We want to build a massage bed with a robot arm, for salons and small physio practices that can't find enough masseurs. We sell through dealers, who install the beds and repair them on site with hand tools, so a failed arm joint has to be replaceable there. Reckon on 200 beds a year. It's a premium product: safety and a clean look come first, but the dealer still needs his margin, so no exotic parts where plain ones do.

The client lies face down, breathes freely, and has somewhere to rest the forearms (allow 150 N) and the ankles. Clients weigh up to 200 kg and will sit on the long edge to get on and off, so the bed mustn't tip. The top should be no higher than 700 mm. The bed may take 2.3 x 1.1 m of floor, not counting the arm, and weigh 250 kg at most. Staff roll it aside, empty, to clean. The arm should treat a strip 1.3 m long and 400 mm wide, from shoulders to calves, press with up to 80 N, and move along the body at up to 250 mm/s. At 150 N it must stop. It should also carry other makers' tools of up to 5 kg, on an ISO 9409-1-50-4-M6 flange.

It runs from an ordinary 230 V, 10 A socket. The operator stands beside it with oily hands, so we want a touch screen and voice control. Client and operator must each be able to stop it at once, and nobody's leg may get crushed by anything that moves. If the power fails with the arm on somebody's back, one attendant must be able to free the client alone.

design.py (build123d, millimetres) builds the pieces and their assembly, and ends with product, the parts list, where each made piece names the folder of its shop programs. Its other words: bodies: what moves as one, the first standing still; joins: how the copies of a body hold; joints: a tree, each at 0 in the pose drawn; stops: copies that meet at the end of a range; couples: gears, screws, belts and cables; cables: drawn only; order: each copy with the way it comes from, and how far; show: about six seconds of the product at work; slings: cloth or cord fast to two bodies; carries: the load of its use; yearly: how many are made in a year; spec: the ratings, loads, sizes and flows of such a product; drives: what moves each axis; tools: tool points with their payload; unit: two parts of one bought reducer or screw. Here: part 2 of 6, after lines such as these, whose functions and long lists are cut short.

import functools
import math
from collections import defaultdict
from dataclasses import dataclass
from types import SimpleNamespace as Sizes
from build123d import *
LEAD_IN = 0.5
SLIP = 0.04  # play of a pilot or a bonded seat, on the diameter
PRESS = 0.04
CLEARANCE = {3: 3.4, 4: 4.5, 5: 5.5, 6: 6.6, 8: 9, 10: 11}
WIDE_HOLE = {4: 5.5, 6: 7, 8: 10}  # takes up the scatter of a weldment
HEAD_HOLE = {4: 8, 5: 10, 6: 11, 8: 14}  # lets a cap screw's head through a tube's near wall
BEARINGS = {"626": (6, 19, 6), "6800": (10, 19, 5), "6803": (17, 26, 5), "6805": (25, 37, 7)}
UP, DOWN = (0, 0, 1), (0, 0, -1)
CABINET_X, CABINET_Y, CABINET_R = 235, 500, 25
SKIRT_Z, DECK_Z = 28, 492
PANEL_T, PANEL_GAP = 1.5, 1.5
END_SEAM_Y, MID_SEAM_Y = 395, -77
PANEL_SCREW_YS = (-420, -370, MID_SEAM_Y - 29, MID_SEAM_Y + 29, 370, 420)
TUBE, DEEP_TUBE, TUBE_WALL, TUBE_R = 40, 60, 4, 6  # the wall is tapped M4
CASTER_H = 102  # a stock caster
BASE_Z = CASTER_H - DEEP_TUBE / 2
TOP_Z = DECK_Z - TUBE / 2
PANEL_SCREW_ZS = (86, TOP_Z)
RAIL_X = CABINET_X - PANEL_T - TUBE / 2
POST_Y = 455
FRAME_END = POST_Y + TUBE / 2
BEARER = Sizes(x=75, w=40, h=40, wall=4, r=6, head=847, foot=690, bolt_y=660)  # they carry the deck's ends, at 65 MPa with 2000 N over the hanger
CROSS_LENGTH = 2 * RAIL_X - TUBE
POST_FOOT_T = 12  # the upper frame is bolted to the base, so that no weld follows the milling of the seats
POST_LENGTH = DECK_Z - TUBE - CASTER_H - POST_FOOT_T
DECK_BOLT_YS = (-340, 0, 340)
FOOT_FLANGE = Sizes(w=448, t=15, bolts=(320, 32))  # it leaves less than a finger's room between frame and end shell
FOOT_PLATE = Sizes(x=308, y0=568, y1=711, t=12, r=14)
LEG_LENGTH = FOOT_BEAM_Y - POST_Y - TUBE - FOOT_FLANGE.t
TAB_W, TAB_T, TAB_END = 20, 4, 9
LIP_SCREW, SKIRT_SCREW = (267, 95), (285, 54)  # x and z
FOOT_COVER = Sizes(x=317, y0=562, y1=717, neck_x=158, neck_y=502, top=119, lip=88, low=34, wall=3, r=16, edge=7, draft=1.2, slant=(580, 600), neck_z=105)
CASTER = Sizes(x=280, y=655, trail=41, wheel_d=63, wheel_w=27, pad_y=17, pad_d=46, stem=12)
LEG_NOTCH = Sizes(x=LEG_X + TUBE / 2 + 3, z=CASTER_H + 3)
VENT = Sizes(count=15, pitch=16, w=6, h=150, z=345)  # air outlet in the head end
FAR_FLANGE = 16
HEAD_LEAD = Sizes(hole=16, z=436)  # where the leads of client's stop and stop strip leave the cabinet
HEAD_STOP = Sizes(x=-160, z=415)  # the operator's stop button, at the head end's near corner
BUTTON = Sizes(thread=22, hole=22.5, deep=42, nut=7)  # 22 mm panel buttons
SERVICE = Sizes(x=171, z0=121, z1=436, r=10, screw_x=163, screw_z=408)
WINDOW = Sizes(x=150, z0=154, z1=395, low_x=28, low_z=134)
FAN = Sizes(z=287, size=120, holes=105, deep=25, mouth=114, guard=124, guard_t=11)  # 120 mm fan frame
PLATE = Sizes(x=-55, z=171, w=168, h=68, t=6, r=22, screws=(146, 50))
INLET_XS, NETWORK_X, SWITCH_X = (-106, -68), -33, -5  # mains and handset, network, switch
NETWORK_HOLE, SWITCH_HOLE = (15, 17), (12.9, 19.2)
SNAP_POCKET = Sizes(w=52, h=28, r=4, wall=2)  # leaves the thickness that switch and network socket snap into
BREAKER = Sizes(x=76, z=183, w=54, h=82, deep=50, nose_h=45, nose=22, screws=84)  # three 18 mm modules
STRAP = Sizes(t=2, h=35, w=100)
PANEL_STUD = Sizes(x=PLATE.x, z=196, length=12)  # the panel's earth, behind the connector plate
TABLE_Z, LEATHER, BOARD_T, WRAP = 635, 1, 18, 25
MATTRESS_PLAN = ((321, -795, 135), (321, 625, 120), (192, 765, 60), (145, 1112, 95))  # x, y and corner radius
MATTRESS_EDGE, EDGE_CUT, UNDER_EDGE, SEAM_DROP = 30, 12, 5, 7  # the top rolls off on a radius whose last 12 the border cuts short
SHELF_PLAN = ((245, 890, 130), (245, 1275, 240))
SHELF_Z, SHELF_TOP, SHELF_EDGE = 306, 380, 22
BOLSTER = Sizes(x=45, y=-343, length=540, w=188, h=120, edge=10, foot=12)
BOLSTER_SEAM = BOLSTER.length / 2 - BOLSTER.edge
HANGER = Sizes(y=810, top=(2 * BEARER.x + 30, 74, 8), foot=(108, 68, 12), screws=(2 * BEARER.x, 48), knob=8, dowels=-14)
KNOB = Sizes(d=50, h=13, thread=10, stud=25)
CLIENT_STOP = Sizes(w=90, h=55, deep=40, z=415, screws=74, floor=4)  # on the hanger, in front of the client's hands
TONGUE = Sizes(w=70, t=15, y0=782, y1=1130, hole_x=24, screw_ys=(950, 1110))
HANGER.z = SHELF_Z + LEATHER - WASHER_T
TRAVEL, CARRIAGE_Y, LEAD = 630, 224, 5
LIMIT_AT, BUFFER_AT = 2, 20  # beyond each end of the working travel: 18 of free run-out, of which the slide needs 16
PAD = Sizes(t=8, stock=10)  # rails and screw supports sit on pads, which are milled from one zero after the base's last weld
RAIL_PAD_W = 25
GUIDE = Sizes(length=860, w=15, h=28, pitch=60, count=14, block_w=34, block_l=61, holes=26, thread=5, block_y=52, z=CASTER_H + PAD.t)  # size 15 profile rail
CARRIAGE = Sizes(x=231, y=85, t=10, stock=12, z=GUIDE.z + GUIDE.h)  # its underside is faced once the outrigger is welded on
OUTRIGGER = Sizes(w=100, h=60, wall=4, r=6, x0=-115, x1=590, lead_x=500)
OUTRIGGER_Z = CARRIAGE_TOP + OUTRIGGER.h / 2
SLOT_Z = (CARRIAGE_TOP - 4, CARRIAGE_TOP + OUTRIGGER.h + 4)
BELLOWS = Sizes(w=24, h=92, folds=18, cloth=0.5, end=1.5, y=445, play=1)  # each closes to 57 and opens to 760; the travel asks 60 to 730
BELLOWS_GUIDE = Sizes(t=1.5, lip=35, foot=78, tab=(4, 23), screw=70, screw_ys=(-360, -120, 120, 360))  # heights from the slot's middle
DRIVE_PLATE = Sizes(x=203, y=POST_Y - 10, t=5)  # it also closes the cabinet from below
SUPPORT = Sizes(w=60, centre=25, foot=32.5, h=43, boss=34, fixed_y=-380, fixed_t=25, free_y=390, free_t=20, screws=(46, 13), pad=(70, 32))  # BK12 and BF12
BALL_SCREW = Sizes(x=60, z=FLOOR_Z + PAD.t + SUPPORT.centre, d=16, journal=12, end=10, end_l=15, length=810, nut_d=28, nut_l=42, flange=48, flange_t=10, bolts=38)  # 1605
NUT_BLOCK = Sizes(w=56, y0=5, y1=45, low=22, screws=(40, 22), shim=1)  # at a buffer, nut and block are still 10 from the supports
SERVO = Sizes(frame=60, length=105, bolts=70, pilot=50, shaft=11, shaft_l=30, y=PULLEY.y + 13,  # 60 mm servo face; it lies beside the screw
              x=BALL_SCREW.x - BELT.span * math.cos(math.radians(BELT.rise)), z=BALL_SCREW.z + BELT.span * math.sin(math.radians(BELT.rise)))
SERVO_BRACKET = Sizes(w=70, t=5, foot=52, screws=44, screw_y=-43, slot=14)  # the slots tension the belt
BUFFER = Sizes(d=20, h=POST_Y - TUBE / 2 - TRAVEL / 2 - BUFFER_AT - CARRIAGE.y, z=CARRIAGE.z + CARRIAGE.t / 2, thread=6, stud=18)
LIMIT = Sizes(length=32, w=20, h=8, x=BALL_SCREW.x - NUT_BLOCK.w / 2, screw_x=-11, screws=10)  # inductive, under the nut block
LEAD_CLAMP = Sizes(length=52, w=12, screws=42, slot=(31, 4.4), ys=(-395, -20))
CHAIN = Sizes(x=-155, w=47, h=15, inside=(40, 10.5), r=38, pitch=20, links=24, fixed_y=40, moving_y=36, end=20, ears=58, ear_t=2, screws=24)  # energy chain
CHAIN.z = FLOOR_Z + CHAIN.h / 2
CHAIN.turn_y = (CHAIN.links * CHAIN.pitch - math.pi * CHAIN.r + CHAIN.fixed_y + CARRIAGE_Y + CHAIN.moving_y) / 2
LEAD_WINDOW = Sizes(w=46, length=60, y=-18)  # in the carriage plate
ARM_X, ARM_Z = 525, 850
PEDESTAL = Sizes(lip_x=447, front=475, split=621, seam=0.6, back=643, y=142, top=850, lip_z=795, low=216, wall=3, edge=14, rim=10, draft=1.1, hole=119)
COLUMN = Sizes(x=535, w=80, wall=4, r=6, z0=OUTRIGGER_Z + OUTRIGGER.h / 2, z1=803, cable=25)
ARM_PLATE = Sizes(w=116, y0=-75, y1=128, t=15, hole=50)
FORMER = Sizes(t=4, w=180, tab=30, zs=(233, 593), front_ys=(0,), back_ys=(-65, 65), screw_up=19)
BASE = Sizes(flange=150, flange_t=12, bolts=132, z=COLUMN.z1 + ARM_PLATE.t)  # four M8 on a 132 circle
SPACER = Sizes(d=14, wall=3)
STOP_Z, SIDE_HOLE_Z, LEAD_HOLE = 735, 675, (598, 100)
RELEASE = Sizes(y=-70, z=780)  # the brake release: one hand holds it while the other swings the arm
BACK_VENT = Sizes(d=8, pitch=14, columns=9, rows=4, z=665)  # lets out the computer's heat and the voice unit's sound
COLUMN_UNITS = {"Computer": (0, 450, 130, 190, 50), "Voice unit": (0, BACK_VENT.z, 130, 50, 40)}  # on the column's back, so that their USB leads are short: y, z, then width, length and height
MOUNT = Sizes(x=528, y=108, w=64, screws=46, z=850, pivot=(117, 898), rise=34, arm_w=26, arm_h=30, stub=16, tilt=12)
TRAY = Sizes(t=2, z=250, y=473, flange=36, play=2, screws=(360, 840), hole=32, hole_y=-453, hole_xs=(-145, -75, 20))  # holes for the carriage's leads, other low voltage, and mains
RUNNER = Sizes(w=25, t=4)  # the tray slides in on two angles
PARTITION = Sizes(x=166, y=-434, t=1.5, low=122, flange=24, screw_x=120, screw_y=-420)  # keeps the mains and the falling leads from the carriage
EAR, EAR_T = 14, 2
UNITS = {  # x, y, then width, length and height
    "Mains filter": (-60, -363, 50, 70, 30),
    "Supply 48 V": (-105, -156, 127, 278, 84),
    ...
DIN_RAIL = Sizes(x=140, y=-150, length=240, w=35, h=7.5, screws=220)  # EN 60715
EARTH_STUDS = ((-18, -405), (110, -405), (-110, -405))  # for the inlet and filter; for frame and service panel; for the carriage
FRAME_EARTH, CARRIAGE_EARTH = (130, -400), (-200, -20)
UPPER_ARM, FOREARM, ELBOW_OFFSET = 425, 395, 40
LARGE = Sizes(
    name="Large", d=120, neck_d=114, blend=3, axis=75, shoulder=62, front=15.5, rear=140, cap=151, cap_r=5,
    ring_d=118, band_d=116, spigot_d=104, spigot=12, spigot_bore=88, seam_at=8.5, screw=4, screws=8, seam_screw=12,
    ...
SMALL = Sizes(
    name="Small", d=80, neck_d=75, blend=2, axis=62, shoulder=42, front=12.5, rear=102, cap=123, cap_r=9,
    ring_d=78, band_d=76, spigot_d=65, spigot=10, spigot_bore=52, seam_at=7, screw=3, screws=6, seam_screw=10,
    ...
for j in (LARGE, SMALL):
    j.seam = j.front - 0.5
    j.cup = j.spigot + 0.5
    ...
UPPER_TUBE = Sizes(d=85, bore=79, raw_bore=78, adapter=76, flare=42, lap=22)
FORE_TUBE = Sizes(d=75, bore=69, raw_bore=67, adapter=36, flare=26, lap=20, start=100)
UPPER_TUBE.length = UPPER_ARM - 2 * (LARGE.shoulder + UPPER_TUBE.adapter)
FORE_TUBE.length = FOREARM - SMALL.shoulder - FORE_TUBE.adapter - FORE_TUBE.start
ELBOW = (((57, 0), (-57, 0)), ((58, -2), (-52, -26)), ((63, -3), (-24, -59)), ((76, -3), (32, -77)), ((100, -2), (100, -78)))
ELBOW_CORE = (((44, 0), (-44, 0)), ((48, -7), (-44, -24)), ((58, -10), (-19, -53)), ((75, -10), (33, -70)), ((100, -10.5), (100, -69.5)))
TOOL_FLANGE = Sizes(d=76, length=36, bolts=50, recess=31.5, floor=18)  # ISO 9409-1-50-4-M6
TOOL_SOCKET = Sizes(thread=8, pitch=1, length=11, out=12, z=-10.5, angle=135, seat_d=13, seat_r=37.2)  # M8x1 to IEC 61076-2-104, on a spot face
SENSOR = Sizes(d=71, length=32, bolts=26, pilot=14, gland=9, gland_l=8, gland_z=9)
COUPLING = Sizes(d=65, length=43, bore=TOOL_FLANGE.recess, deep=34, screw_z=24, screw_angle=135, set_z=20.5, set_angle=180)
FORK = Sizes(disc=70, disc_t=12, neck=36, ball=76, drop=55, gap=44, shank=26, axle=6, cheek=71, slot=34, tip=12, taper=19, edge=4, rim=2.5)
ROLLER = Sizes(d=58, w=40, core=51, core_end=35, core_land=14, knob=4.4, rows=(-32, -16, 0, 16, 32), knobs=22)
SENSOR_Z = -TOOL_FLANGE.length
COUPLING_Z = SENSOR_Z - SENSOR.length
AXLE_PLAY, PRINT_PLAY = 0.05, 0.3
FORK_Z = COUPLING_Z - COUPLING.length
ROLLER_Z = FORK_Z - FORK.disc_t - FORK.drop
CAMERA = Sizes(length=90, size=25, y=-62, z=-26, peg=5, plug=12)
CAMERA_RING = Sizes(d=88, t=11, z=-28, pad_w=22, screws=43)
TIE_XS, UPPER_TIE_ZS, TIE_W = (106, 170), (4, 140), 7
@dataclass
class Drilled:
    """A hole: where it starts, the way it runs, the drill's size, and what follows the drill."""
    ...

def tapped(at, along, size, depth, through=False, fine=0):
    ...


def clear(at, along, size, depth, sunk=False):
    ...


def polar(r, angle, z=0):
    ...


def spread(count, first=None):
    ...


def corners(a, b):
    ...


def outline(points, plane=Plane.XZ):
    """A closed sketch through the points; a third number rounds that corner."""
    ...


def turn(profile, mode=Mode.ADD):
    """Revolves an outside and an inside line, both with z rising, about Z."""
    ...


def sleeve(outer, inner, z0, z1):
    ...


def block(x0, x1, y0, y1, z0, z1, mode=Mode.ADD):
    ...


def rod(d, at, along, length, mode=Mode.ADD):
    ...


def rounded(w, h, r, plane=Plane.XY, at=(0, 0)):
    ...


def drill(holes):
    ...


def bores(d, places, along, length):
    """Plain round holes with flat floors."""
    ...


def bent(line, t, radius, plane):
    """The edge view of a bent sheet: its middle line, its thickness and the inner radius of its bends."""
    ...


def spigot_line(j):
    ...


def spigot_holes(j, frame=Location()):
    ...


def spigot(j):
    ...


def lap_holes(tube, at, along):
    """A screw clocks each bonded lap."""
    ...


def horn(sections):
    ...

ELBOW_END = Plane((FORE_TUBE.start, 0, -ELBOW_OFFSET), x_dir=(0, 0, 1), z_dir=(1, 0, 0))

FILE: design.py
def elbow_holes():
    return spigot_holes(LARGE) + lap_holes(FORE_TUBE, (FORE_TUBE.start + FORE_TUBE.lap / 2, 0, -ELBOW_OFFSET), (0, 1, 0))


def elbow_room(past):
    """The cored inside, which runs out by past at both ends."""
    bend = horn(ELBOW_CORE)
    with BuildPart() as room:
        add(bend)
        extrude(bend.faces().filter_by(GeomType.PLANE).sort_by(Axis.Z)[-1], LARGE.spigot + past, dir=UP)
        extrude(bend.faces().filter_by(GeomType.PLANE).sort_by(Axis.X)[-1], FORE_TUBE.lap + past, dir=(1, 0, 0))
    return room.part


def make_elbow():
    skin, room, top = horn(ELBOW), elbow_room(1), spigot(LARGE)
    with BuildPart() as part:
        add([skin, top])
        rod(FORE_TUBE.bore - 0.1, ELBOW_END.origin, (1, 0, 0), FORE_TUBE.lap)
        chamfer(part.edges().filter_by(GeomType.CIRCLE).sort_by(Axis.X)[-1], LEAD_IN)
        add(room, mode=Mode.SUBTRACT)
        drill(elbow_holes())
    return part.part


def cable_tie(tube):
    """Round a link's tube, with an eye for the camera's lead and its lock opposite."""
    r = tube.d / 2
    with BuildPart() as tie:
        turn(sleeve(tube.d + 2.4, tube.d, 0, TIE_W))
        block(r + 0.5, r + 11, -5, 5, 0, TIE_W)
        bores(5, [(r + 6, 0, 0)], UP, TIE_W)
        block(-r - 0.5, -r - 6, -4.5, 4.5, -1, TIE_W + 1)
    return tie.part


def make_cable_tie(): return cable_tie(FORE_TUBE)
def make_long_cable_tie(): return cable_tie(UPPER_TUBE)


# ================================================================ tool, in the frame of J6's output flange
def tool_flange_profile():
    r, end, recess = TOOL_FLANGE.d / 2, -TOOL_FLANGE.length, TOOL_FLANGE.recess / 2
    floor, bore = end + TOOL_FLANGE.floor, SMALL.spigot_bore / 2
    return [(r - LEAD_IN, end), (r, end + LEAD_IN), (r, 0), *spigot_line(SMALL)], [(recess + LEAD_IN, end), (recess, end + LEAD_IN), (recess, floor - 3), (bore - 8, floor - 3), (bore - 8, floor), (bore, floor), (bore, SMALL.spigot)]


SOCKET_SEAT = Plane(polar(TOOL_SOCKET.seat_r, TOOL_SOCKET.angle, TOOL_SOCKET.z), z_dir=polar(1, TOOL_SOCKET.angle))


def tool_flange_holes():
    f = TOOL_FLANGE
    holes = [tapped(polar(f.bolts / 2, a, -f.length), UP, 6, 10) for a in spread(4)] + [Drilled(polar(f.bolts / 2, 0, -f.length), UP, 5.8, 7.5, ream=5.98)]
    holes += [tapped(tuple(SOCKET_SEAT.origin), tuple(-SOCKET_SEAT.z_dir), TOOL_SOCKET.thread, TOOL_SOCKET.seat_r - SMALL.spigot_bore / 2, True, TOOL_SOCKET.pitch)]
    return holes + spigot_holes(SMALL) + [tapped((0, f.d / 2, CAMERA_RING.z + CAMERA_RING.t / 2), (0, -1, 0), 4, 7.5)]


def make_tool_flange():
    with BuildPart() as part:
        turn(tool_flange_profile())
        bores(TOOL_SOCKET.seat_d, [SOCKET_SEAT.origin], SOCKET_SEAT.z_dir, 2)
        drill(tool_flange_holes())
    return part.part


def make_tool_socket():
    with BuildPart() as socket:  # M8 panel socket with its plug, along Z
        rod(TOOL_SOCKET.thread, (0, 0, 0), DOWN, TOOL_SOCKET.length)
        rod(10, (0, 0, 0), UP, TOOL_SOCKET.out)
    return socket.part


def make_force_sensor():
    r, top, low = SENSOR.d / 2, SENSOR_Z, COUPLING_Z
    grooves = [p for z in (low + 16, low + 25) for p in ((r, z), (r - 1, z), (r - 1, z + 1.2), (r, z + 1.2))]
    with BuildPart() as sensor:
        turn(([(r - 1, low), (r, low + 1), *grooves, (r, top), (TOOL_FLANGE.recess / 2 - 0.02, top), (TOOL_FLANGE.recess / 2 - 0.02, top + 4)], [(SENSOR.pilot / 2 + 0.3, low), (SENSOR.pilot / 2, low + 0.3), (SENSOR.pilot / 2, low + 3), (0, low + 3), (0, top + 4)]))
        rod(SENSOR.gland, polar(r - 1, TOOL_SOCKET.angle, low + SENSOR.gland_z), polar(1, TOOL_SOCKET.angle), SENSOR.gland_l + 1)
        bolts = [polar(TOOL_FLANGE.bolts / 2, a, low) for a in spread(4)]
        bores(CLEARANCE[6], bolts, UP, SENSOR.length)
        bores(11, bolts, UP, SENSOR.length - 8)
        bores(6.02, [polar(TOOL_FLANGE.bolts / 2, 0, top)], DOWN, 6)
        bores(4, [polar(SENSOR.bolts / 2, a, low) for a in spread(4, 0)], UP, 9)
    return sensor.part


def coupling_profile():
    r, bore, pilot, top, floor = COUPLING.d / 2, COUPLING.bore / 2, (SENSOR.pilot - SLIP) / 2, COUPLING_Z, FORK_Z + COUPLING.deep
    outside = [(r - LEAD_IN, FORK_Z), (r, FORK_Z + LEAD_IN), (r, top - 1.5), (r - 1.5, top), (pilot, top), (pilot, top + 2), (pilot - LEAD_IN, top + 2.5)]
    return outside, [(bore + 1, FORK_Z), (bore, FORK_Z + 1), (bore, floor), (4, floor), (4, top + 2.5)]


LOCK_Z = COUPLING_Z - COUPLING.screw_z
SET_Z = COUPLING_Z - COUPLING.set_z
LOCK_ANGLES = (COUPLING.screw_angle, COUPLING.screw_angle + 180)


def coupling_holes():
    holes = [clear(polar(SENSOR.bolts / 2, a, COUPLING_Z), DOWN, 4, COUPLING.length - COUPLING.deep) for a in spread(4, 0)]
    # Its lower face repeats the ISO flange, so that other makers' tools hang under the force sensor
    holes += [tapped(polar(TOOL_FLANGE.bolts / 2, a, FORK_Z), UP, 6, 10) for a in spread(4)] + [Drilled(polar(TOOL_FLANGE.bolts / 2, 0, FORK_Z), UP, 5.8, 7.5, ream=6)]
    radial = [(5, a, LOCK_Z) for a in LOCK_ANGLES] + [(4, COUPLING.set_angle, SET_Z)]
    return holes + [tapped(polar(COUPLING.d / 2, a, z), polar(-1, a), size, (COUPLING.d - COUPLING.bore) / 2, True) for size, a, z in radial]


def make_tool_coupling():
    with BuildPart() as part:
        turn(coupling_profile())
        bores(HEAD_HOLE[4], [polar(SENSOR.bolts / 2, a, FORK_Z) for a in spread(4, 0)], UP, COUPLING.deep)  # lets the sensor's screw heads past the recess's wall
        drill(coupling_holes())
    return part.part


SHANK_R = COUPLING.bore / 2 - 0.15


def cheek_outline():
    """Seen along the axle, each cheek tapers to a round tip that lies well inside the roller's rim."""
    apex, high = ROLLER_Z - FORK.tip / math.sin(math.radians(FORK.taper)), ROLLER_Z + FORK.ball
    y = (high - apex) * math.tan(math.radians(FORK.taper))
    return outline([(0, apex, FORK.tip), (y, high), (-y, high)], Plane.YZ)


def fork_ball(ball_z):
    """Slotted for the roller, with every edge rounded that could meet the skin."""
    x, top, cheek = FORK.gap / 2, ROLLER_Z + FORK.slot, cheek_outline()
    with BuildPart() as ball:
        with Locations(Plane((0, 0, ball_z), x_dir=DOWN, z_dir=(0, 1, 0))):
            Sphere(FORK.ball / 2)
        extrude(cheek, FORK.ball, both=True, mode=Mode.INTERSECT)
        fillet(ball.faces().filter_by(GeomType.SPHERE).edges(), FORK.edge)
        extrude(outline([(-x, ROLLER_Z - 60), (x, ROLLER_Z - 60), (x, top, 8), (-x, top, 8)]), FORK.ball, both=True, mode=Mode.SUBTRACT)
        fillet(ball.edges(Select.NEW), FORK.rim)
    return ball.part


def make_roller_fork():
    under, ball_z = FORK_Z - FORK.disc_t, ROLLER_Z + 9
    ball = fork_ball(ball_z)
    with BuildPart() as fork:
        turn(([(FORK.neck / 2, ROLLER_Z + FORK.slot + 2), (FORK.neck / 2, under, 3), (FORK.disc / 2, under, 3), (FORK.disc / 2, FORK_Z), (SHANK_R, FORK_Z), (SHANK_R, FORK_Z + FORK.shank - 1), (SHANK_R - 1, FORK_Z + FORK.shank)],
              [(0, ROLLER_Z + FORK.slot + 2), (0, FORK_Z + FORK.shank)]))
        add(ball)
        fillet(fork.edges(Select.NEW), 6)
        for side in (-1, 1):
            block(side * FORK.cheek / 2, side * FORK.ball, -FORK.ball, FORK.ball, ball_z - 30, ball_z + 30, Mode.SUBTRACT)
            rod(9, (side * FORK.gap / 2, 0, ROLLER_Z), (-side, 0, 0), (FORK.gap - ROLLER.w) / 2 - PRINT_PLAY)  # bears on the inner ring
        bores(FORK.axle + PRINT_PLAY, [(-FORK.ball, 0, ROLLER_Z)], (1, 0, 0), 2 * FORK.ball)
        for a in LOCK_ANGLES:
            bores(5.4, [polar(SHANK_R + 1, a, LOCK_Z)], polar(-1, a), 7)
    return fork.part


def roller_axle_profile(d=FORK.axle - AXLE_PLAY):
    r, end = d / 2, FORK.cheek / 2
    return [(r - 0.3, -end), (r, 0.3 - end), (r, end - 0.3), (r - 0.3, end)], [(0, -end), (0, end)]


def roller_axle_holes():
    return [tapped((0, 0, side * FORK.cheek / 2), (0, 0, -side), 4, 10) for side in (-1, 1)]


def make_roller_axle():
    with BuildPart() as axle:
        turn(roller_axle_profile())
        drill(roller_axle_holes())
    return axle.part


def roller_core_profile():
    """A barrel with a bearing seat in each end."""
    (_, outer, width), end = BEARINGS["626"], ROLLER.w / 2
    seat = outer / 2 - PRESS
    half = [(ROLLER.core_end / 2, -end), (ROLLER.core / 2, -ROLLER.core_land / 2)], [(seat + LEAD_IN, -end), (seat, LEAD_IN - end), (seat, width - end), (outer / 2 - 1.5, width - end)]
    return [line + [(r, -z) for r, z in line[::-1]] for line in half]


def make_roller_core():
    with BuildPart() as core:
        turn(roller_core_profile())
    return core.part


def roller_ball():
    with BuildPart() as ball:
        Sphere(ROLLER.d / 2)
        for row, latitude in enumerate(ROLLER.rows):
            r, z, _ = polar(ROLLER.d / 2 - 0.4, latitude)
            with Locations([Plane(p := polar(r, a, z), z_dir=p) for a in spread(ROLLER.knobs, 4 + row % 2 * 180 / ROLLER.knobs)]):
                Cone(ROLLER.knob / 2, ROLLER.knob / 4, 2.4, align=(Align.CENTER, Align.CENTER, Align.MIN))
        Box(2 * ROLLER.d, 2 * ROLLER.d, ROLLER.w, mode=Mode.INTERSECT)
    return ball.part


def make_roller_skin():
    ball = roller_ball()
    with BuildPart() as skin:
        add(ball)
        turn((roller_core_profile()[0], [(0, -ROLLER.w / 2), (0, ROLLER.w / 2)]), Mode.SUBTRACT)
    return skin.part


CAMERA_BACK = CAMERA.y + CAMERA.size / 2
CAMERA_SCREW_ZS = (CAMERA.z - CAMERA_RING.screws / 2, CAMERA.z + CAMERA_RING.screws / 2)
CLAMP_FOOT = 12


def make_camera_bracket():
    c = CAMERA_RING
    with BuildPart() as bracket:
        turn(([(c.d / 2, c.z, 2), (c.d / 2, c.z + c.t, 2)], [(TOOL_FLANGE.d / 2 + 0.15, c.z), (TOOL_FLANGE.d / 2 + 0.15, c.z + c.t)]))
        extrude(rounded(c.pad_w, c.screws + 13, 5, Plane.XZ.offset(-CAMERA_BACK), (0, CAMERA.z)), -8.5)
        bores(CLEARANCE[4], [(0, c.d / 2, c.z + c.t / 2)], (0, -1, 0), 7)
        bores(4, [(0, CAMERA_BACK, z) for z in CAMERA_SCREW_ZS], (0, 1, 0), 8.5)  # for brass inserts
        rod(CAMERA.peg - 0.1, (0, CAMERA_BACK, CAMERA.z), (0, -1, 0), 4)  # locates the camera
    return bracket.part


def make_camera_clamp():
    c = CAMERA_RING
    with BuildPart() as clamp:
        extrude(rounded(c.pad_w, c.screws + 13, 5, Plane.XZ.offset(-CAMERA_BACK), (0, CAMERA.z)), CLAMP_FOOT)
        extrude(rounded(CAMERA.size + 3, CAMERA.size + 7, 3, Plane.YZ, (CAMERA.y - 1.5, CAMERA.z)), c.pad_w / 2, both=True)
        block(-c.pad_w, c.pad_w, CAMERA_BACK, CAMERA_BACK - CAMERA.size, CAMERA.z - CAMERA.size / 2 - 0.1, CAMERA.z + CAMERA.size / 2 + 0.1, Mode.SUBTRACT)
        bores(CLEARANCE[3], [(0, CAMERA_BACK, z) for z in CAMERA_SCREW_ZS], (0, -1, 0), CLAMP_FOOT)
    return clamp.part


def make_insert():
    with BuildPart() as insert:
        turn(sleeve(4, 3, -6, 0))
    return insert.part


def make_depth_camera():
    with BuildPart() as camera:  # it looks down
        with BuildSketch(Plane.XY.offset(-CAMERA.size / 2)):
            SlotOverall(CAMERA.length, CAMERA.size)
        extrude(amount=CAMERA.size)
        fillet(camera.edges().group_by(Axis.Z)[-1], 4)
        bores(9, [(x, 0, -CAMERA.size / 2) for x in (-32, -19, 19, 32)], UP, 1)
        bores(CAMERA.peg, [(0, CAMERA.size / 2, 0)], (0, -1, 0), 6)
        block(CAMERA.length / 2 - 7, CAMERA.length / 2, -2, 2, -4, 4, Mode.SUBTRACT)  # USB socket
    return camera.part


# ================================================================ welded frames
GUIDE_SCREW_YS = [(k - (GUIDE.count - 1) / 2) * GUIDE.pitch for k in range(GUIDE.count)]
FOOT_BOLTS = corners(*FOOT_FLANGE.bolts)
NUT_BLOCK_Y = (NUT_BLOCK.y0 + NUT_BLOCK.y1) / 2
NUT_BLOCK_SCREWS = [(BALL_SCREW.x + u, NUT_BLOCK_Y + v) for u, v in corners(*NUT_BLOCK.screws)]
BLOCK_SCREWS = [(sx * RAIL_X + u, sy * GUIDE.block_y + v) for sx in (-1, 1) for sy in (-1, 1) for u, v in corners(GUIDE.holes, GUIDE.holes)]
COVERED_SCREWS = [(x, y) for x, y in BLOCK_SCREWS if x > 0 and abs(y) < OUTRIGGER.w / 2]
OUTRIGGER_X = (OUTRIGGER.x0 + OUTRIGGER.x1) / 2
RISER_YS = (-16, 16)  # where the leads pass from the outrigger into the column
COLUMN_Z = (COLUMN.z0 + COLUMN.z1) / 2
POST_Z = CASTER_H + POST_FOOT_T + POST_LENGTH / 2
HANGER_TOP = DECK_Z - BEARER.h - HANGER.top[2]
HANGER_LENGTH = HANGER_TOP - HANGER.z - HANGER.foot[2]
HANGER_Z = HANGER_TOP - HANGER_LENGTH / 2


def side_screws(z):
    return [tapped((-TUBE / 2, y, z), (1, 0, 0), 4, TUBE_WALL, True) for y in PANEL_SCREW_YS]


def tube(axis, w, h, length, holes=(), wall=TUBE_WALL, r=TUBE_R, late=()):
    """late: holes that must meet another assembly, and are drilled through a template once the frame is welded."""
    return Sizes(axis=axis, w=w, h=h, length=length, holes=list(holes), wall=wall, r=r, late=list(late))


def bolted_inside(at, along, size, across, wall=TUBE_WALL):
    """The screw's head passes the near wall and bears on the far one, so that the tube is not crushed."""
    return [Drilled(at, along, HEAD_HOLE[size], wall + 1), Drilled(at, along, WIDE_HOLE[size], across + 1)]


def bearer(end, bolt_ys, inside):
    middle = (FRAME_END + end) / 2
    holes = [bolted_inside((0, y - middle, -BEARER.h / 2), UP, 6, BEARER.h, BEARER.wall)[0 if inside else 1 :] for y in bolt_ys]
    return tube("Y", BEARER.h, BEARER.w, end - FRAME_END, wall=BEARER.wall, r=BEARER.r, late=sum(holes, []))


def unit_screws(name):
    x, y, w, length, _ = (UNITS | COLUMN_UNITS)[name]
    reach = length / 2 + EAR / 2
    return [(x + u, y + v) for u, v in (corners(w - 20, 2 * reach) if length > 200 else ((0, -reach), (0, reach)))]


def column_holes():
    """One for the leads that leave it, and the threads for the units on its back."""
    c = COLUMN
    holes = [tapped((c.w / 2, y, z - COLUMN_Z), (-1, 0, 0), 4, c.wall, True) for name in COLUMN_UNITS for y, z in unit_screws(name)]
    return holes + [Drilled((ARM_X - c.x, c.w / 2, SIDE_HOLE_Z - COLUMN_Z), (0, -1, 0), c.cable, c.wall + 1)]


def outrigger_holes():
    """For the leads into the column and to the safety edges, and to let the screws of nut block and guide blocks through."""
    o = OUTRIGGER
    holes = [Drilled((ARM_X - OUTRIGGER_X, y, o.h / 2), DOWN, COLUMN.cable, o.wall + 1) for y in RISER_YS]
    holes += [Drilled((o.lead_x - OUTRIGGER_X, side * o.w / 2, 0), (0, -side, 0), COLUMN.cable, o.wall + 1) for side in (-1, 1)]
    return holes + [Drilled((x - OUTRIGGER_X, y, o.h / 2), DOWN, HEAD_HOLE[size], o.h + 1) for size, places in ((5, NUT_BLOCK_SCREWS), (4, COVERED_SCREWS)) for x, y in places]


TUBES = {
    "Base rail": tube("Y", DEEP_TUBE, TUBE, 2 * FRAME_END, [Drilled((0, y, DEEP_TUBE / 2), DOWN, 8, TUBE_WALL + 1) for y in GUIDE_SCREW_YS],
                      late=side_screws(PANEL_SCREW_ZS[0] - BASE_Z) + [h for y in (-POST_Y, POST_Y) for h in bolted_inside((0, y, -DEEP_TUBE / 2), UP, 8, DEEP_TUBE)]),
    "Base cross tube": tube("X", TUBE, DEEP_TUBE, CROSS_LENGTH, [h for x, z in FOOT_BOLTS for h in bolted_inside((x, -TUBE / 2, z), (0, 1, 0), 8, TUBE)]),
    "Post": tube("Z", TUBE, TUBE, POST_LENGTH, [tapped((0, TUBE / 2, BUFFER.z - POST_Z), (0, -1, 0), BUFFER.thread, TUBE_WALL, True)]),
    "Top rail": tube("Y", TUBE, TUBE, 2 * FRAME_END, late=side_screws(0) + [h for y in DECK_BOLT_YS for h in bolted_inside((0, y, -TUBE / 2), UP, 6, TUBE)]),
    "Top cross tube": tube("X", TUBE, TUBE, CROSS_LENGTH),
    "Head bearer": bearer(BEARER.head, [HANGER.y + side * HANGER.screws[1] / 2 for side in (-1, 1)], False),
    "Foot bearer": bearer(BEARER.foot, [BEARER.bolt_y], True),
    "Leg": tube("Y", DEEP_TUBE, TUBE, LEG_LENGTH),
    "Foot beam": tube("X", TUBE, DEEP_TUBE, 2 * (CASTER.x - 100)),  # it ends just clear of the casters' swing
    "Outrigger": tube("X", OUTRIGGER.w, OUTRIGGER.h, OUTRIGGER.x1 - OUTRIGGER.x0, outrigger_holes(), OUTRIGGER.wall, OUTRIGGER.r),
    "Column": tube("Z", COLUMN.w, COLUMN.w, COLUMN.z1 - COLUMN.z0, column_holes(), COLUMN.wall, COLUMN.r),
    "Hanger": tube("Z", OUTRIGGER.w, OUTRIGGER.h, HANGER_LENGTH, [tapped((side * CLIENT_STOP.screws / 2, OUTRIGGER.h / 2, CLIENT_STOP.z - HANGER_Z), (0, -1, 0), 4, OUTRIGGER.wall, True) for side in (-1, 1)],
                   OUTRIGGER.wall, OUTRIGGER.r),
}


def sawn(name):
    t = TUBES[name]
    plane = {"X": Plane.YZ, "Y": Plane.ZX, "Z": Plane.XY}[t.axis]
    with BuildPart() as part:
        extrude(rounded(t.w, t.h, t.r, plane), t.length / 2, both=True)
        extrude(rounded(t.w - 2 * t.wall, t.h - 2 * t.wall, t.r - t.wall, plane), t.length / 2, both=True, mode=Mode.SUBTRACT)
        if t.holes or t.late:
            drill(t.holes + t.late)
    return part.part


def make_base_rail(): return sawn("Base rail")
def make_base_cross_tube(): return sawn("Base cross tube")
def make_post(): return sawn("Post")
def make_top_rail(): return sawn("Top rail")
def make_top_cross_tube(): return sawn("Top cross tube")
def make_head_bearer(): return sawn("Head bearer")
def make_foot_bearer(): return sawn("Foot bearer")
def make_leg(): return sawn("Leg")
def make_foot_beam(): return sawn("Foot beam")
def make_outrigger(): return sawn("Outrigger")
def make_column(): return sawn("Column")
def make_hanger(): return sawn("Hanger")


def rail_pad_holes():
    return [tapped((0, y, PAD.t), DOWN, 4, PAD.t, True) for y in GUIDE_SCREW_YS]


def make_rail_pad():
    """The far rail is the datum: it is pushed against the shoulder that the cutter leaves."""
    x, shoulder = RAIL_PAD_W / 2, GUIDE.w / 2
    with BuildPart() as part:
        extrude(outline([(-x, 0), (x, 0), (x, PAD.stock), (shoulder, PAD.stock), (shoulder, PAD.t), (-x, PAD.t)]), GUIDE.length / 2, both=True)
        drill(rail_pad_holes())
    return part.part


def make_plain_rail_pad():
    """The near rail has no shoulder: it is tightened as the carriage runs along it, and so follows the far one."""
    with BuildPart() as part:
        block(-RAIL_PAD_W / 2, RAIL_PAD_W / 2, -GUIDE.length / 2, GUIDE.length / 2, 0, PAD.t)
        drill(rail_pad_holes())
    return part.part


TRAY_SCREWS = corners(*TRAY.screws)


def runner_holes():
    return [tapped((CROSS_LENGTH / 2 - x, y, 0), UP, 4, RUNNER.t, True) for x, y in TRAY_SCREWS if x > 0]


def make_tray_runner():
    w, t = RUNNER.w, RUNNER.t
    with BuildPart() as part:
        extrude(outline([(0, 0), (w, 0), (w, t), (t, t), (t, w), (0, w)]), FRAME_END, both=True)
        drill(runner_holes())
    return part.part


SPACER_LENGTH = MOUNT.z - BASE.z


def make_screen_spacer():
    with BuildPart() as part:
        turn(sleeve(SPACER.d, SPACER.d - 2 * SPACER.wall, 0, SPACER_LENGTH))
    return part.part


# ---------------------------------------------------------------- flat pieces, cut by laser
def oblong(x0, x1, y0, y1, r):
    return [(x0, y0, r), (x1, y0, r), (x1, y1, r), (x0, y1, r)]


def centred(w, h, r, x=0, y=0):
    return oblong(x - w / 2, x + w / 2, y - h / 2, y + h / 2, r)


def corners_in_turn(w, h):
    return [corner[:2] for corner in centred(w, h, 0)]


def flat(t, edge, rounds=(), windows=(), holes=()):
    """rounds: (x, y, d) and windows: outlines, both cut by the laser; holes: (x, y, size) tapped afterwards."""
    return Sizes(t=t, edge=edge, rounds=list(rounds), windows=list(windows), holes=[tapped((x, y, t), DOWN, size, t, True) for x, y, size in holes])


def side_panel(y0, y1, z0, z1, screw_ys, screw_zs):
    """Drawn as seen from the near side, with x along -y of the bed."""
    return flat(PANEL_T, oblong(-y1 + PANEL_GAP / 2, -y0 - PANEL_GAP / 2, z0, z1, 1), [(-y, z, WIDE_HOLE[4]) for y in screw_ys if y0 < y < y1 for z in screw_zs])


def tab(screw_z):
    return flat(TAB_T, oblong(-TAB_W / 2, TAB_W / 2, -TAB_END, CASTER_H - screw_z - 0.1, 1), holes=[(0, 0, 4)])


FIXED_Y, FREE_Y = SUPPORT.fixed_y + SUPPORT.fixed_t / 2, SUPPORT.free_y + SUPPORT.free_t / 2
SUPPORT_PAD_YS = (FIXED_Y, FREE_Y + SUPPORT.screws[1] / 2)
PAD_HOLES = [(x, pad_y + y) for pad_y in SUPPORT_PAD_YS for x, y in corners(*SUPPORT.screws)]
SUPPORT_SCREWS = [(x, y) for x, y in PAD_HOLES if y <= FREE_Y]
BRACKET_SCREWS = [(side * SERVO_BRACKET.screws / 2, SERVO_BRACKET.screw_y) for side in (-1, 1)]
LIMIT_YS = (NUT_BLOCK.y0 - TRAVEL / 2 - LIMIT_AT, NUT_BLOCK.y1 + TRAVEL / 2 + LIMIT_AT)
LIMIT_SCREWS = [(LIMIT.x + LIMIT.screw_x, y + side * LIMIT.screws / 2) for y in LIMIT_YS for side in (-1, 1)]
CLAMP_SCREWS = [(CHAIN.x + side * LEAD_CLAMP.screws / 2, y) for y in LEAD_CLAMP.ys for side in (-1, 1)]
CHAIN_SCREWS = [(CHAIN.x + side * CHAIN.ears / 2, CHAIN.fixed_y - CHAIN.end / 2) for side in (-1, 1)]
CHAIN_END_SCREWS = [(CHAIN.x + side * CHAIN.screws / 2, CHAIN.moving_y) for side in (-1, 1)]
FLOOR_THREADS = [(x, y, size) for size, places in ((3, LIMIT_SCREWS), (4, [*CLAMP_SCREWS, *CHAIN_SCREWS, FRAME_EARTH]), (5, [(SERVO.x + x, SERVO.y + y) for x, y in BRACKET_SCREWS])) for x, y in places]
MOUNT_SCREWS = [(MOUNT.x - ARM_X + side * MOUNT.screws / 2, MOUNT.y) for side in (-1, 1)]
PLATE_SCREWS = [(PLATE.x + u, PLATE.z + v) for u, v in corners(*PLATE.screws)]
FAN_SCREWS = [(u, FAN.z + v) for u, v in corners(FAN.holes, FAN.holes)]
BREAKER_SCREWS = [(BREAKER.x + side * BREAKER.screws / 2, BREAKER.z) for side in (-1, 1)]
SERVICE_SCREWS = [(side * SERVICE.screw_x, SERVICE.screw_z) for side in (-1, 1)]
LOW_PLATE_SCREWS = [p for p in PLATE_SCREWS if p[1] < PLATE.z]
HIGH_PLATE_SCREWS = [p for p in PLATE_SCREWS if p[1] > PLATE.z]
CLINCH_HOLE = 5.4
SHELF_DOWELS = [(side * TONGUE.hole_x, HANGER.dowels) for side in (-1, 1)]
SHELF_NUTS = [(side * TONGUE.hole_x, y) for side in (-1, 1) for y in TONGUE.screw_ys]

FLATS = {
    "Drive plate": flat(DRIVE_PLATE.t, centred(2 * DRIVE_PLATE.x, 2 * DRIVE_PLATE.y, 3), [(BALL_SCREW.x + x, y, 7) for x, y in PAD_HOLES], holes=FLOOR_THREADS),
    "Support pad": flat(PAD.t, centred(*SUPPORT.pad, 3), holes=[(x, y, 6) for x, y in corners(*SUPPORT.screws)]),
    "Nut shim": flat(NUT_BLOCK.shim, centred(NUT_BLOCK.w, NUT_BLOCK.y1 - NUT_BLOCK.y0, 2), [(x, y, 6) for x, y in corners(*NUT_BLOCK.screws)]),  # its thickness is picked to set the nut on the screw's axis
    "Post foot": flat(POST_FOOT_T, centred(TUBE, TUBE, TUBE_R), holes=[(0, 0, 8)]),
    "Foot flange": flat(FOOT_FLANGE.t, centred(FOOT_FLANGE.w, DEEP_TUBE, 4), holes=[(x, z, 8) for x, z in FOOT_BOLTS]),
    "Foot plate": flat(FOOT_PLATE.t, oblong(-FOOT_PLATE.x, FOOT_PLATE.x, FOOT_PLATE.y0 - CASTER.y, FOOT_PLATE.y1 - CASTER.y, FOOT_PLATE.r), holes=[(side * CASTER.x, 0, CASTER.stem) for side in (-1, 1)]),
    "Lip tab": tab(LIP_SCREW[1]),
    "Skirt tab": tab(SKIRT_SCREW[1]),
    "Carriage plate": flat(CARRIAGE.t, centred(2 * CARRIAGE.x, 2 * CARRIAGE.y, 3), windows=[centred(LEAD_WINDOW.w, LEAD_WINDOW.length, 8, CHAIN.x, LEAD_WINDOW.y)], holes=[(*CARRIAGE_EARTH, 4)]),
    "Arm plate": flat(ARM_PLATE.t, oblong(-ARM_PLATE.w / 2, ARM_PLATE.w / 2, ARM_PLATE.y0, ARM_PLATE.y1, 12), [(0, 0, ARM_PLATE.hole + 0.2)],
                      holes=[(*polar(BASE.bolts / 2, a)[:2], 8) for a in spread(4)] + [(x, y, 6) for x, y in MOUNT_SCREWS]),
    "Hanger top": flat(HANGER.top[2], centred(*HANGER.top[:2], 8), [(x, y, WIDE_HOLE[6]) for x, y in corners(*HANGER.screws)] + [(0, 0, 12)]),
    "Hanger foot": flat(HANGER.foot[2], centred(*HANGER.foot[:2], 8), holes=[(0, HANGER.knob, KNOB.thread)]),
    "Shelf tongue": flat(TONGUE.t, oblong(-TONGUE.w / 2, TONGUE.w / 2, TONGUE.y0, TONGUE.y1, 8)),
    "Long side panel": side_panel(MID_SEAM_Y, END_SEAM_Y, SKIRT_Z, DECK_Z - 1, PANEL_SCREW_YS, PANEL_SCREW_ZS),
    "Short side panel": side_panel(-END_SEAM_Y, MID_SEAM_Y, SKIRT_Z, DECK_Z - 1, PANEL_SCREW_YS, PANEL_SCREW_ZS),
    "Far skirt panel": side_panel(-END_SEAM_Y, END_SEAM_Y, SKIRT_Z, SLOT_Z[0], PANEL_SCREW_YS, PANEL_SCREW_ZS[:1]),
    "Service panel": flat(PANEL_T, oblong(-SERVICE.x, SERVICE.x, SERVICE.z0, SERVICE.z1, SERVICE.r),
                          [(0, FAN.z, FAN.mouth), (PANEL_STUD.x, PANEL_STUD.z, 4)] + [(x, z, CLEARANCE[4]) for x, z in FAN_SCREWS + BREAKER_SCREWS + SERVICE_SCREWS + LOW_PLATE_SCREWS] + [(x, z, CLINCH_HOLE) for x, z in HIGH_PLATE_SCREWS],
                          [centred(126, 28, 3, PLATE.x - 2, PLATE.z), centred(BREAKER.w + 1, BREAKER.nose_h + 1, 0.5, BREAKER.x, BREAKER.z)]),
    "Connector plate": flat(PLATE.t, centred(PLATE.w, PLATE.h, PLATE.r, PLATE.x, PLATE.z), [(x, z, CLEARANCE[4]) for x, z in PLATE_SCREWS],
                            [centred(*NETWORK_HOLE, 0.2, NETWORK_X, PLATE.z), centred(*SWITCH_HOLE, 0.2, SWITCH_X, PLATE.z)], [(x, PLATE.z, 16) for x in INLET_XS]),
    "Bolster base": flat(LEATHER, corners_in_turn(2 * BOLSTER_SEAM, BOLSTER.w - 2 * WRAP)),
}
FLATS["Carriage plate"].holes += [clear((x, y, CARRIAGE.t), DOWN, 4, CARRIAGE.t) for x, y in BLOCK_SCREWS + CHAIN_END_SCREWS] + [clear((x, y, CARRIAGE.t), DOWN, 5, CARRIAGE.t) for x, y in NUT_BLOCK_SCREWS]
FLATS["Far skirt panel"].rounds += [(y, OUTRIGGER_Z - BELLOWS_GUIDE.screw, CLINCH_HOLE) for y in BELLOWS_GUIDE.screw_ys]
FLATS["Hanger foot"].holes += [Drilled((x, y, 0), UP, 5.8, HANGER.foot[2] + 2, ream=5.98) for x, y in SHELF_DOWELS]
FLATS["Shelf tongue"].holes += [clear((x, y, TONGUE.t), DOWN, size, TONGUE.t) for x, y, size in
                                [(0, HANGER.y + HANGER.knob, KNOB.thread), *[(x, y, 6) for x, y in SHELF_NUTS], *[(x, HANGER.y + y, 6) for x, y in SHELF_DOWELS]]]
SNAP_X = (NETWORK_X + SWITCH_X) / 2


def cut_flat(name):
    f = FLATS[name]
    with BuildPart() as part:
        extrude(outline(f.edge, Plane.XY), f.t)
        for window in f.windows:
            extrude(outline(window, Plane.XY), f.t, mode=Mode.SUBTRACT)
        for x, y, d in f.rounds:
            bores(d, [(x, y, 0)], UP, f.t)
        if f.holes:
            drill(f.holes)
    return part.part


def make_drive_plate(): return cut_flat("Drive plate")
def make_support_pad(): return cut_flat("Support pad")
def make_nut_shim(): return cut_flat("Nut shim")
def make_post_foot(): return cut_flat("Post foot")
def make_foot_flange(): return cut_flat("Foot flange")
def make_foot_plate(): return cut_flat("Foot plate")
def make_lip_tab(): return cut_flat("Lip tab")
def make_skirt_tab(): return cut_flat("Skirt tab")
def make_carriage_plate(): return cut_flat("Carriage plate")
def make_arm_plate(): return cut_flat("Arm plate")
def make_hanger_top(): return cut_flat("Hanger top")
def make_hanger_foot(): return cut_flat("Hanger foot")
def make_shelf_tongue(): return cut_flat("Shelf tongue")
def make_long_side_panel(): return cut_flat("Long side panel")
def make_short_side_panel(): return cut_flat("Short side panel")
def make_far_skirt_panel(): return cut_flat("Far skirt panel")
def make_service_panel(): return cut_flat("Service panel")
def make_bolster_base(): return cut_flat("Bolster base")


def make_connector_plate():
    blank, p = cut_flat("Connector plate"), SNAP_POCKET
    with BuildPart() as plate:
        add(blank)
        extrude(rounded(p.w, p.h, p.r, at=(SNAP_X, PLATE.z)), PLATE.t - p.wall, mode=Mode.SUBTRACT)
    return plate.part


# ---------------------------------------------------------------- bent sheet
SHELL_RETURN = CABINET_Y - END_SEAM_Y - PANEL_GAP / 2
BEARER_NOTCH = Sizes(x0=BEARER.x - BEARER.w / 2 - 3, x1=BEARER.x + BEARER.w / 2 + 3, z=DECK_Z - BEARER.h - 2)
SHELL_SCREW = CABINET_Y - PANEL_SCREW_YS[-1]
SERVICE_WINDOW = [(-WINDOW.x, WINDOW.z0, 5), (WINDOW.low_x, WINDOW.z0, 2), (WINDOW.low_x, WINDOW.low_z, 2), (WINDOW.x, WINDOW.low_z, 5), (WINDOW.x, WINDOW.z1, 5), (-WINDOW.x, WINDOW.z1, 5)]
VENT_SLOTS = [centred(VENT.w, VENT.h, VENT.w / 2 - 0.5, (k - (VENT.count - 1) / 2) * VENT.pitch, VENT.z) for k in range(VENT.count)]
SHELL_NUTS = SERVICE_SCREWS + LOW_PLATE_SCREWS
FOOT_END_HOLES, HEAD_END_HOLES = [(x, z, CLINCH_HOLE) for x, z in SHELL_NUTS], [(0, HEAD_LEAD.z, HEAD_LEAD.hole), (-HEAD_STOP.x, HEAD_STOP.z, BUTTON.hole)]


def end_shell(windows, rounds):
    """Its outer face lies at y = 0 and its returns run toward +y."""
    x, y = CABINET_X - PANEL_T / 2, PANEL_T / 2
    with BuildPart() as shell:
        extrude(bent([(-x, SHELL_RETURN), (-x, y), (x, y), (x, SHELL_RETURN)], PANEL_T, CABINET_R - PANEL_T, Plane.XY.offset(SKIRT_Z)), DECK_Z - 1 - SKIRT_Z)
        for side in (-1, 1):
            block(side * BEARER_NOTCH.x0, side * BEARER_NOTCH.x1, 0, PANEL_T, BEARER_NOTCH.z, DECK_Z, Mode.SUBTRACT)
        block(-LEG_NOTCH.x, LEG_NOTCH.x, 0, PANEL_T, 0, LEG_NOTCH.z, Mode.SUBTRACT)
        extrude([outline(window).face() for window in windows], 2 * PANEL_T, both=True, mode=Mode.SUBTRACT)
        bores(WIDE_HOLE[4], [(-CABINET_X, SHELL_SCREW, z) for z in PANEL_SCREW_ZS], (1, 0, 0), 2 * CABINET_X)
        for u, z, d in rounds:
            bores(d, [(u, 0, z)], (0, 1, 0), PANEL_T)
    return shell.part


def make_foot_end_shell(): return end_shell([SERVICE_WINDOW], FOOT_END_HOLES)
def make_head_end_shell(): return end_shell(VENT_SLOTS, HEAD_END_HOLES)


FAR_HALF = END_SEAM_Y - PANEL_GAP / 2
FAR_SCREW_YS = [y for y in PANEL_SCREW_YS if abs(y) < END_SEAM_Y]


def make_far_panel():
    """Drawn for the near side and turned half round."""
    with BuildPart() as panel:
        extrude(bent([(PANEL_T / 2, DECK_Z - 1), (PANEL_T / 2, SLOT_Z[1] + PANEL_T / 2), (FAR_FLANGE, SLOT_Z[1] + PANEL_T / 2)], PANEL_T, PANEL_T, Plane.XZ), FAR_HALF, both=True)
        bores(WIDE_HOLE[4], [(0, y, TOP_Z) for y in FAR_SCREW_YS], (1, 0, 0), PANEL_T)
        bores(CLINCH_HOLE, [(0, y, OUTRIGGER_Z + BELLOWS_GUIDE.screw) for y in BELLOWS_GUIDE.screw_ys], (1, 0, 0), PANEL_T)
    return panel.part


TROUGH = Sizes(x=BELLOWS.w + 2 * BELLOWS.play, z=-(BELLOWS.h + BELLOWS.play) / 2, y=BELLOWS.y - 4)  # the guide's inside, from the wall and the slot's middle


def make_bellows_guide():
    """One under the slot and one over it: with the wall they hold the bellows' edges, and their tabs its fixed ends."""
    g, t = BELLOWS_GUIDE, BELLOWS_GUIDE.t
    x, y, z = TROUGH.x + t / 2, BELLOWS.y + t / 2, TROUGH.z - t / 2
    with BuildPart() as guide:
        extrude(bent([(t / 2, -g.foot), (t / 2, z), (x, z), (x, -g.lip)], t, t, Plane.XZ), TROUGH.y, both=True)
        extrude(bent([(-y, -t), (-y, z), (y, z), (y, -t)], t, t, Plane.YZ.offset(g.tab[0])), g.tab[1] - g.tab[0])
        bores(WIDE_HOLE[4], [(0, v, -g.screw) for v in g.screw_ys], (1, 0, 0), t)
    return guide.part


DIN_SCREWS = [(DIN_RAIL.x, DIN_RAIL.y + side * DIN_RAIL.screws / 2) for side in (-1, 1)]
TRAY_X = CROSS_LENGTH / 2 - TRAY.play
PARTITION_SCREWS = [(side * PARTITION.screw_x, PARTITION.screw_y) for side in (-1, 1)]
TRAY_NUTS = [p for name in UNITS for p in unit_screws(name)] + DIN_SCREWS + list(EARTH_STUDS)
TRAY_HOLES = {TRAY.hole: [(x, TRAY.hole_y) for x in TRAY.hole_xs], WIDE_HOLE[4]: TRAY_SCREWS, CLEARANCE[4]: PARTITION_SCREWS, CLINCH_HOLE: TRAY_NUTS}


def make_tray():
    x, z = TRAY_X - TRAY.t / 2, TRAY.t / 2
    with BuildPart() as tray:
        extrude(bent([(-x, TRAY.flange), (-x, z), (x, z), (x, TRAY.flange)], TRAY.t, TRAY.t, Plane.XZ), TRAY.y, both=True)
        for d, places in TRAY_HOLES.items():
            bores(d, [(u, v, 0) for u, v in places], UP, TRAY.t)
    return tray.part


def make_partition():
    """Hangs under the tray, whose underside lies at z = 0."""
    p = PARTITION
    with BuildPart() as part:
        extrude(bent([(p.y + p.t / 2, p.low - TRAY.z), (p.y + p.t / 2, -p.t / 2), (p.y + p.flange, -p.t / 2)], p.t, p.t, Plane.YZ), p.x, both=True)
        bores(CLINCH_HOLE, [(x, y, 0) for x, y in PARTITION_SCREWS], DOWN, p.t)
    return part.part


FORMER_XS = (PEDESTAL.front + PEDESTAL.wall - ARM_X, PEDESTAL.back - PEDESTAL.wall - ARM_X)
FORMER_WINDOW = centred(COLUMN.w + 0.2, COLUMN.w + 0.2, COLUMN.r - 1, COLUMN.x - ARM_X)


def former_holes():
    return [tapped((x, y, FORMER.screw_up), (way, 0, 0), 4, FORMER.t, True) for x, way, ys in zip(FORMER_XS, (1, -1), (FORMER.front_ys, FORMER.back_ys)) for y in ys]


def make_former():
    """Carries the pedestal's shells on the column."""
    x0, x1, z = FORMER_XS[0] + FORMER.t / 2, FORMER_XS[1] - FORMER.t / 2, FORMER.t / 2
    with BuildPart() as former:
        extrude(bent([(x0, FORMER.tab), (x0, z), (x1, z), (x1, FORMER.tab)], FORMER.t, FORMER.t, Plane.XZ), FORMER.w / 2, both=True)
        extrude(outline(FORMER_WINDOW, Plane.XY), FORMER.t, mode=Mode.SUBTRACT)
        drill(former_holes())
    return former.part


STRAP_X = BREAKER.w / 2 + 2 + STRAP.t / 2


def make_breaker_strap():
    """Clamps the breaker against the service panel, which lies at z = 0."""
    low, high = STRAP.t / 2, BREAKER.deep + STRAP.t / 2
    with BuildPart() as strap:
        extrude(bent([(-STRAP.w / 2, low), (-STRAP_X, low), (-STRAP_X, high), (STRAP_X, high), (STRAP_X, low), (STRAP.w / 2, low)], STRAP.t, STRAP.t, Plane.XZ), STRAP.h / 2, both=True)
        bores(CLINCH_HOLE, [(side * BREAKER.screws / 2, 0, 0) for side in (-1, 1)], UP, STRAP.t)
    return strap.part


# ================================================================ formed covers
def both_sides(half):
    return [*half, *[(-p[0], *p[1:]) for p in half[::-1]]]


def foot_cover_body(inset, below=0):
    c, i = FOOT_COVER, inset - below * math.tan(math.radians(FOOT_COVER.draft))
    half = [(c.neck_x - i, c.neck_y + i, c.r - i), (c.neck_x - i, c.y0 + i, 8 + i), (c.x - i, c.y0 + i, c.r - i), (c.x - i, c.y1 - i, c.r - i)]
    with BuildPart() as body:
        extrude(outline(both_sides(half), Plane.XY.offset(c.low - below)), c.top - inset - c.low + below, taper=c.draft)
        fillet(body.edges().group_by(Axis.Z)[-1], c.edge - inset)
    return body.part


def cover_wall(screw):
    """The frame on the inside of the foot cover's wall at a screw: z points out through the wall."""
    c, (x, z) = FOOT_COVER, screw
    way, lean = 1 if screw is LIP_SCREW else -1, math.radians(c.draft)
    y = (c.y1 if way > 0 else c.y0) - way * (c.wall + (z - c.low) * math.tan(lean))
    return [Plane((side * x, y, z), x_dir=(-way, 0, 0), z_dir=(0, way * math.cos(lean), math.sin(lean))) for side in (-1, 1)]


def foot_cover_holes():
    return [clear(tuple(p.origin + p.z_dir * FOOT_COVER.wall), tuple(-p.z_dir), 4, FOOT_COVER.wall, screw is SKIRT_SCREW) for screw in (LIP_SCREW, SKIRT_SCREW) for p in cover_wall(screw)]


def make_foot_cover():
    c, outer, inner = FOOT_COVER, foot_cover_body(0), foot_cover_body(FOOT_COVER.wall, 1)
    with BuildPart() as cover:
        add(outer)
        add(inner, mode=Mode.SUBTRACT)
        extrude(outline([(c.slant[0], c.low - 1), (c.slant[0], c.low), (c.slant[1], c.lip), (c.y1 + 1, c.lip), (c.y1 + 1, c.low - 1)], Plane.YZ), c.x + 1, both=True, mode=Mode.SUBTRACT)
        block(-LEG_NOTCH.x, LEG_NOTCH.x, c.neck_y - 1, c.neck_y + 8, c.low - 1, c.neck_z, Mode.SUBTRACT)
        drill(foot_cover_holes())
    return cover.part


def pedestal_body(inset, back, past=0):
    """The front or the back of the pedestal as a solid; it runs on below its lower edge, where it is trimmed."""
    p, way = PEDESTAL, 1 if back else -1
    i, face = inset - past * math.tan(math.radians(p.draft)), (p.back if back else p.lip_x) - way * inset
    start, foot = p.split + way * (p.seam / 2 - past), p.low - 30
    with BuildPart() as body:
        extrude(outline([(i - p.y, foot), (p.y - i, foot), (p.y - i, p.top - i, p.edge - i), (i - p.y, p.top - i, p.edge - i)], Plane.YZ.offset(start)), abs(face - start), dir=(way, 0, 0), taper=p.draft)
        if not back:
            step, lift, top = p.front - p.lip_x, inset * math.tan(math.pi / 8), p.top + 5
            side = [(p.front + inset, foot - 5), (start + 1, foot - 5), (start + 1, top), (face, top), (face, p.lip_z + lift, 18 - inset), (p.front + inset, p.lip_z - step + lift, 5 + inset)]
            extrude(outline(side), p.y + 5, both=True, mode=Mode.INTERSECT)
        rim = [e for e in body.edges() if abs(e.center().X - face) < p.front - p.lip_x + 1 - 20 * back and e.center().Z > foot + 10 and (abs(e.center().Y) > p.y - 20 or e.center().Z > p.top - 15) and e.bounding_box().size.X < 40 - 30 * back]
        fillet(rim, p.rim - inset)
    return body.part


def pedestal_screws(back):
    x, ys = (PEDESTAL.back, FORMER.back_ys) if back else (PEDESTAL.front, FORMER.front_ys)
    return [(x, y, z + FORMER.screw_up) for y in ys for z in FORMER.zs]


def pedestal_holes(back):
    x, way = (PEDESTAL.back, -1) if back else (PEDESTAL.front, 1)
    holes = [clear(at, (way, 0, 0), 4, PEDESTAL.wall) for at in pedestal_screws(back)]
    if back:
        v = BACK_VENT
        vents = [(v.d, (u - (v.columns - 1) / 2) * v.pitch, v.z + (k - (v.rows - 1) / 2) * v.pitch) for u in range(v.columns) for k in range(v.rows)]
        return holes + [Drilled((x, y, z), (way, 0, 0), d, PEDESTAL.wall + 1) for d, y, z in [(BUTTON.hole, 0, STOP_Z), (BUTTON.hole, RELEASE.y, RELEASE.z), *vents]]
    return holes + [Drilled((ARM_X + x, y, PEDESTAL.top), DOWN, 15, 8) for x, y in MOUNT_SCREWS] + [Drilled((*LEAD_HOLE, PEDESTAL.top), DOWN, 20, 8)]


def pedestal_shell(back):
    outer, inner = pedestal_body(0, back), pedestal_body(PEDESTAL.wall, back, 1)
    with BuildPart() as shell:
        add(outer)
        add(inner, mode=Mode.SUBTRACT)
        split(bisect_by=Plane.XY.offset(PEDESTAL.low), keep=Keep.TOP)
        if not back:
            bores(PEDESTAL.hole, [(ARM_X, 0, PEDESTAL.top)], DOWN, 10)
        drill(pedestal_holes(back))
    return shell.part


def make_pedestal_front(): return pedestal_shell(False)
def make_pedestal_back(): return pedestal_shell(True)


# ================================================================ upholstery
MATTRESS = Sizes(plan=both_sides(MATTRESS_PLAN), z0=DECK_Z - LEATHER, z1=TABLE_Z, edge=MATTRESS_EDGE, cut=EDGE_CUT, seam=TABLE_Z - SEAM_DROP, face=True)
SHELF = Sizes(plan=both_sides(SHELF_PLAN), z0=SHELF_Z, z1=SHELF_TOP, edge=SHELF_EDGE, cut=0, seam=SHELF_TOP - SHELF_EDGE, face=False)
RAIL_NUTS = [(side * RAIL_X, y) for side in (-1, 1) for y in DECK_BOLT_YS]
FOOT_NUTS = [(side * BEARER.x, -BEARER.bolt_y) for side in (-1, 1)]
HANGER_NUTS = [(x, HANGER.y + y) for x, y in corners(*HANGER.screws)]
DECK_NUTS = RAIL_NUTS + FOOT_NUTS + HANGER_NUTS


def inset_plan(points, by):
    """The outline moved inward; it runs counter-clockwise."""
    moved = []
    for before, (x, y, r), after in zip([points[-1], *points], points, [*points[1:], points[0]]):
        a, b = (Vector(x, y) - Vector(before[:2])).normalized(), (Vector(after[:2]) - Vector(x, y)).normalized()
        m, n = Vector(-a.Y, a.X), Vector(-b.Y, b.X)
        at = Vector(x, y) + (m + n) * (by / (1 + m.dot(n)))
        moved.append((at.X, at.Y, r - by * math.copysign(1, a.cross(b).Z)))
    return moved
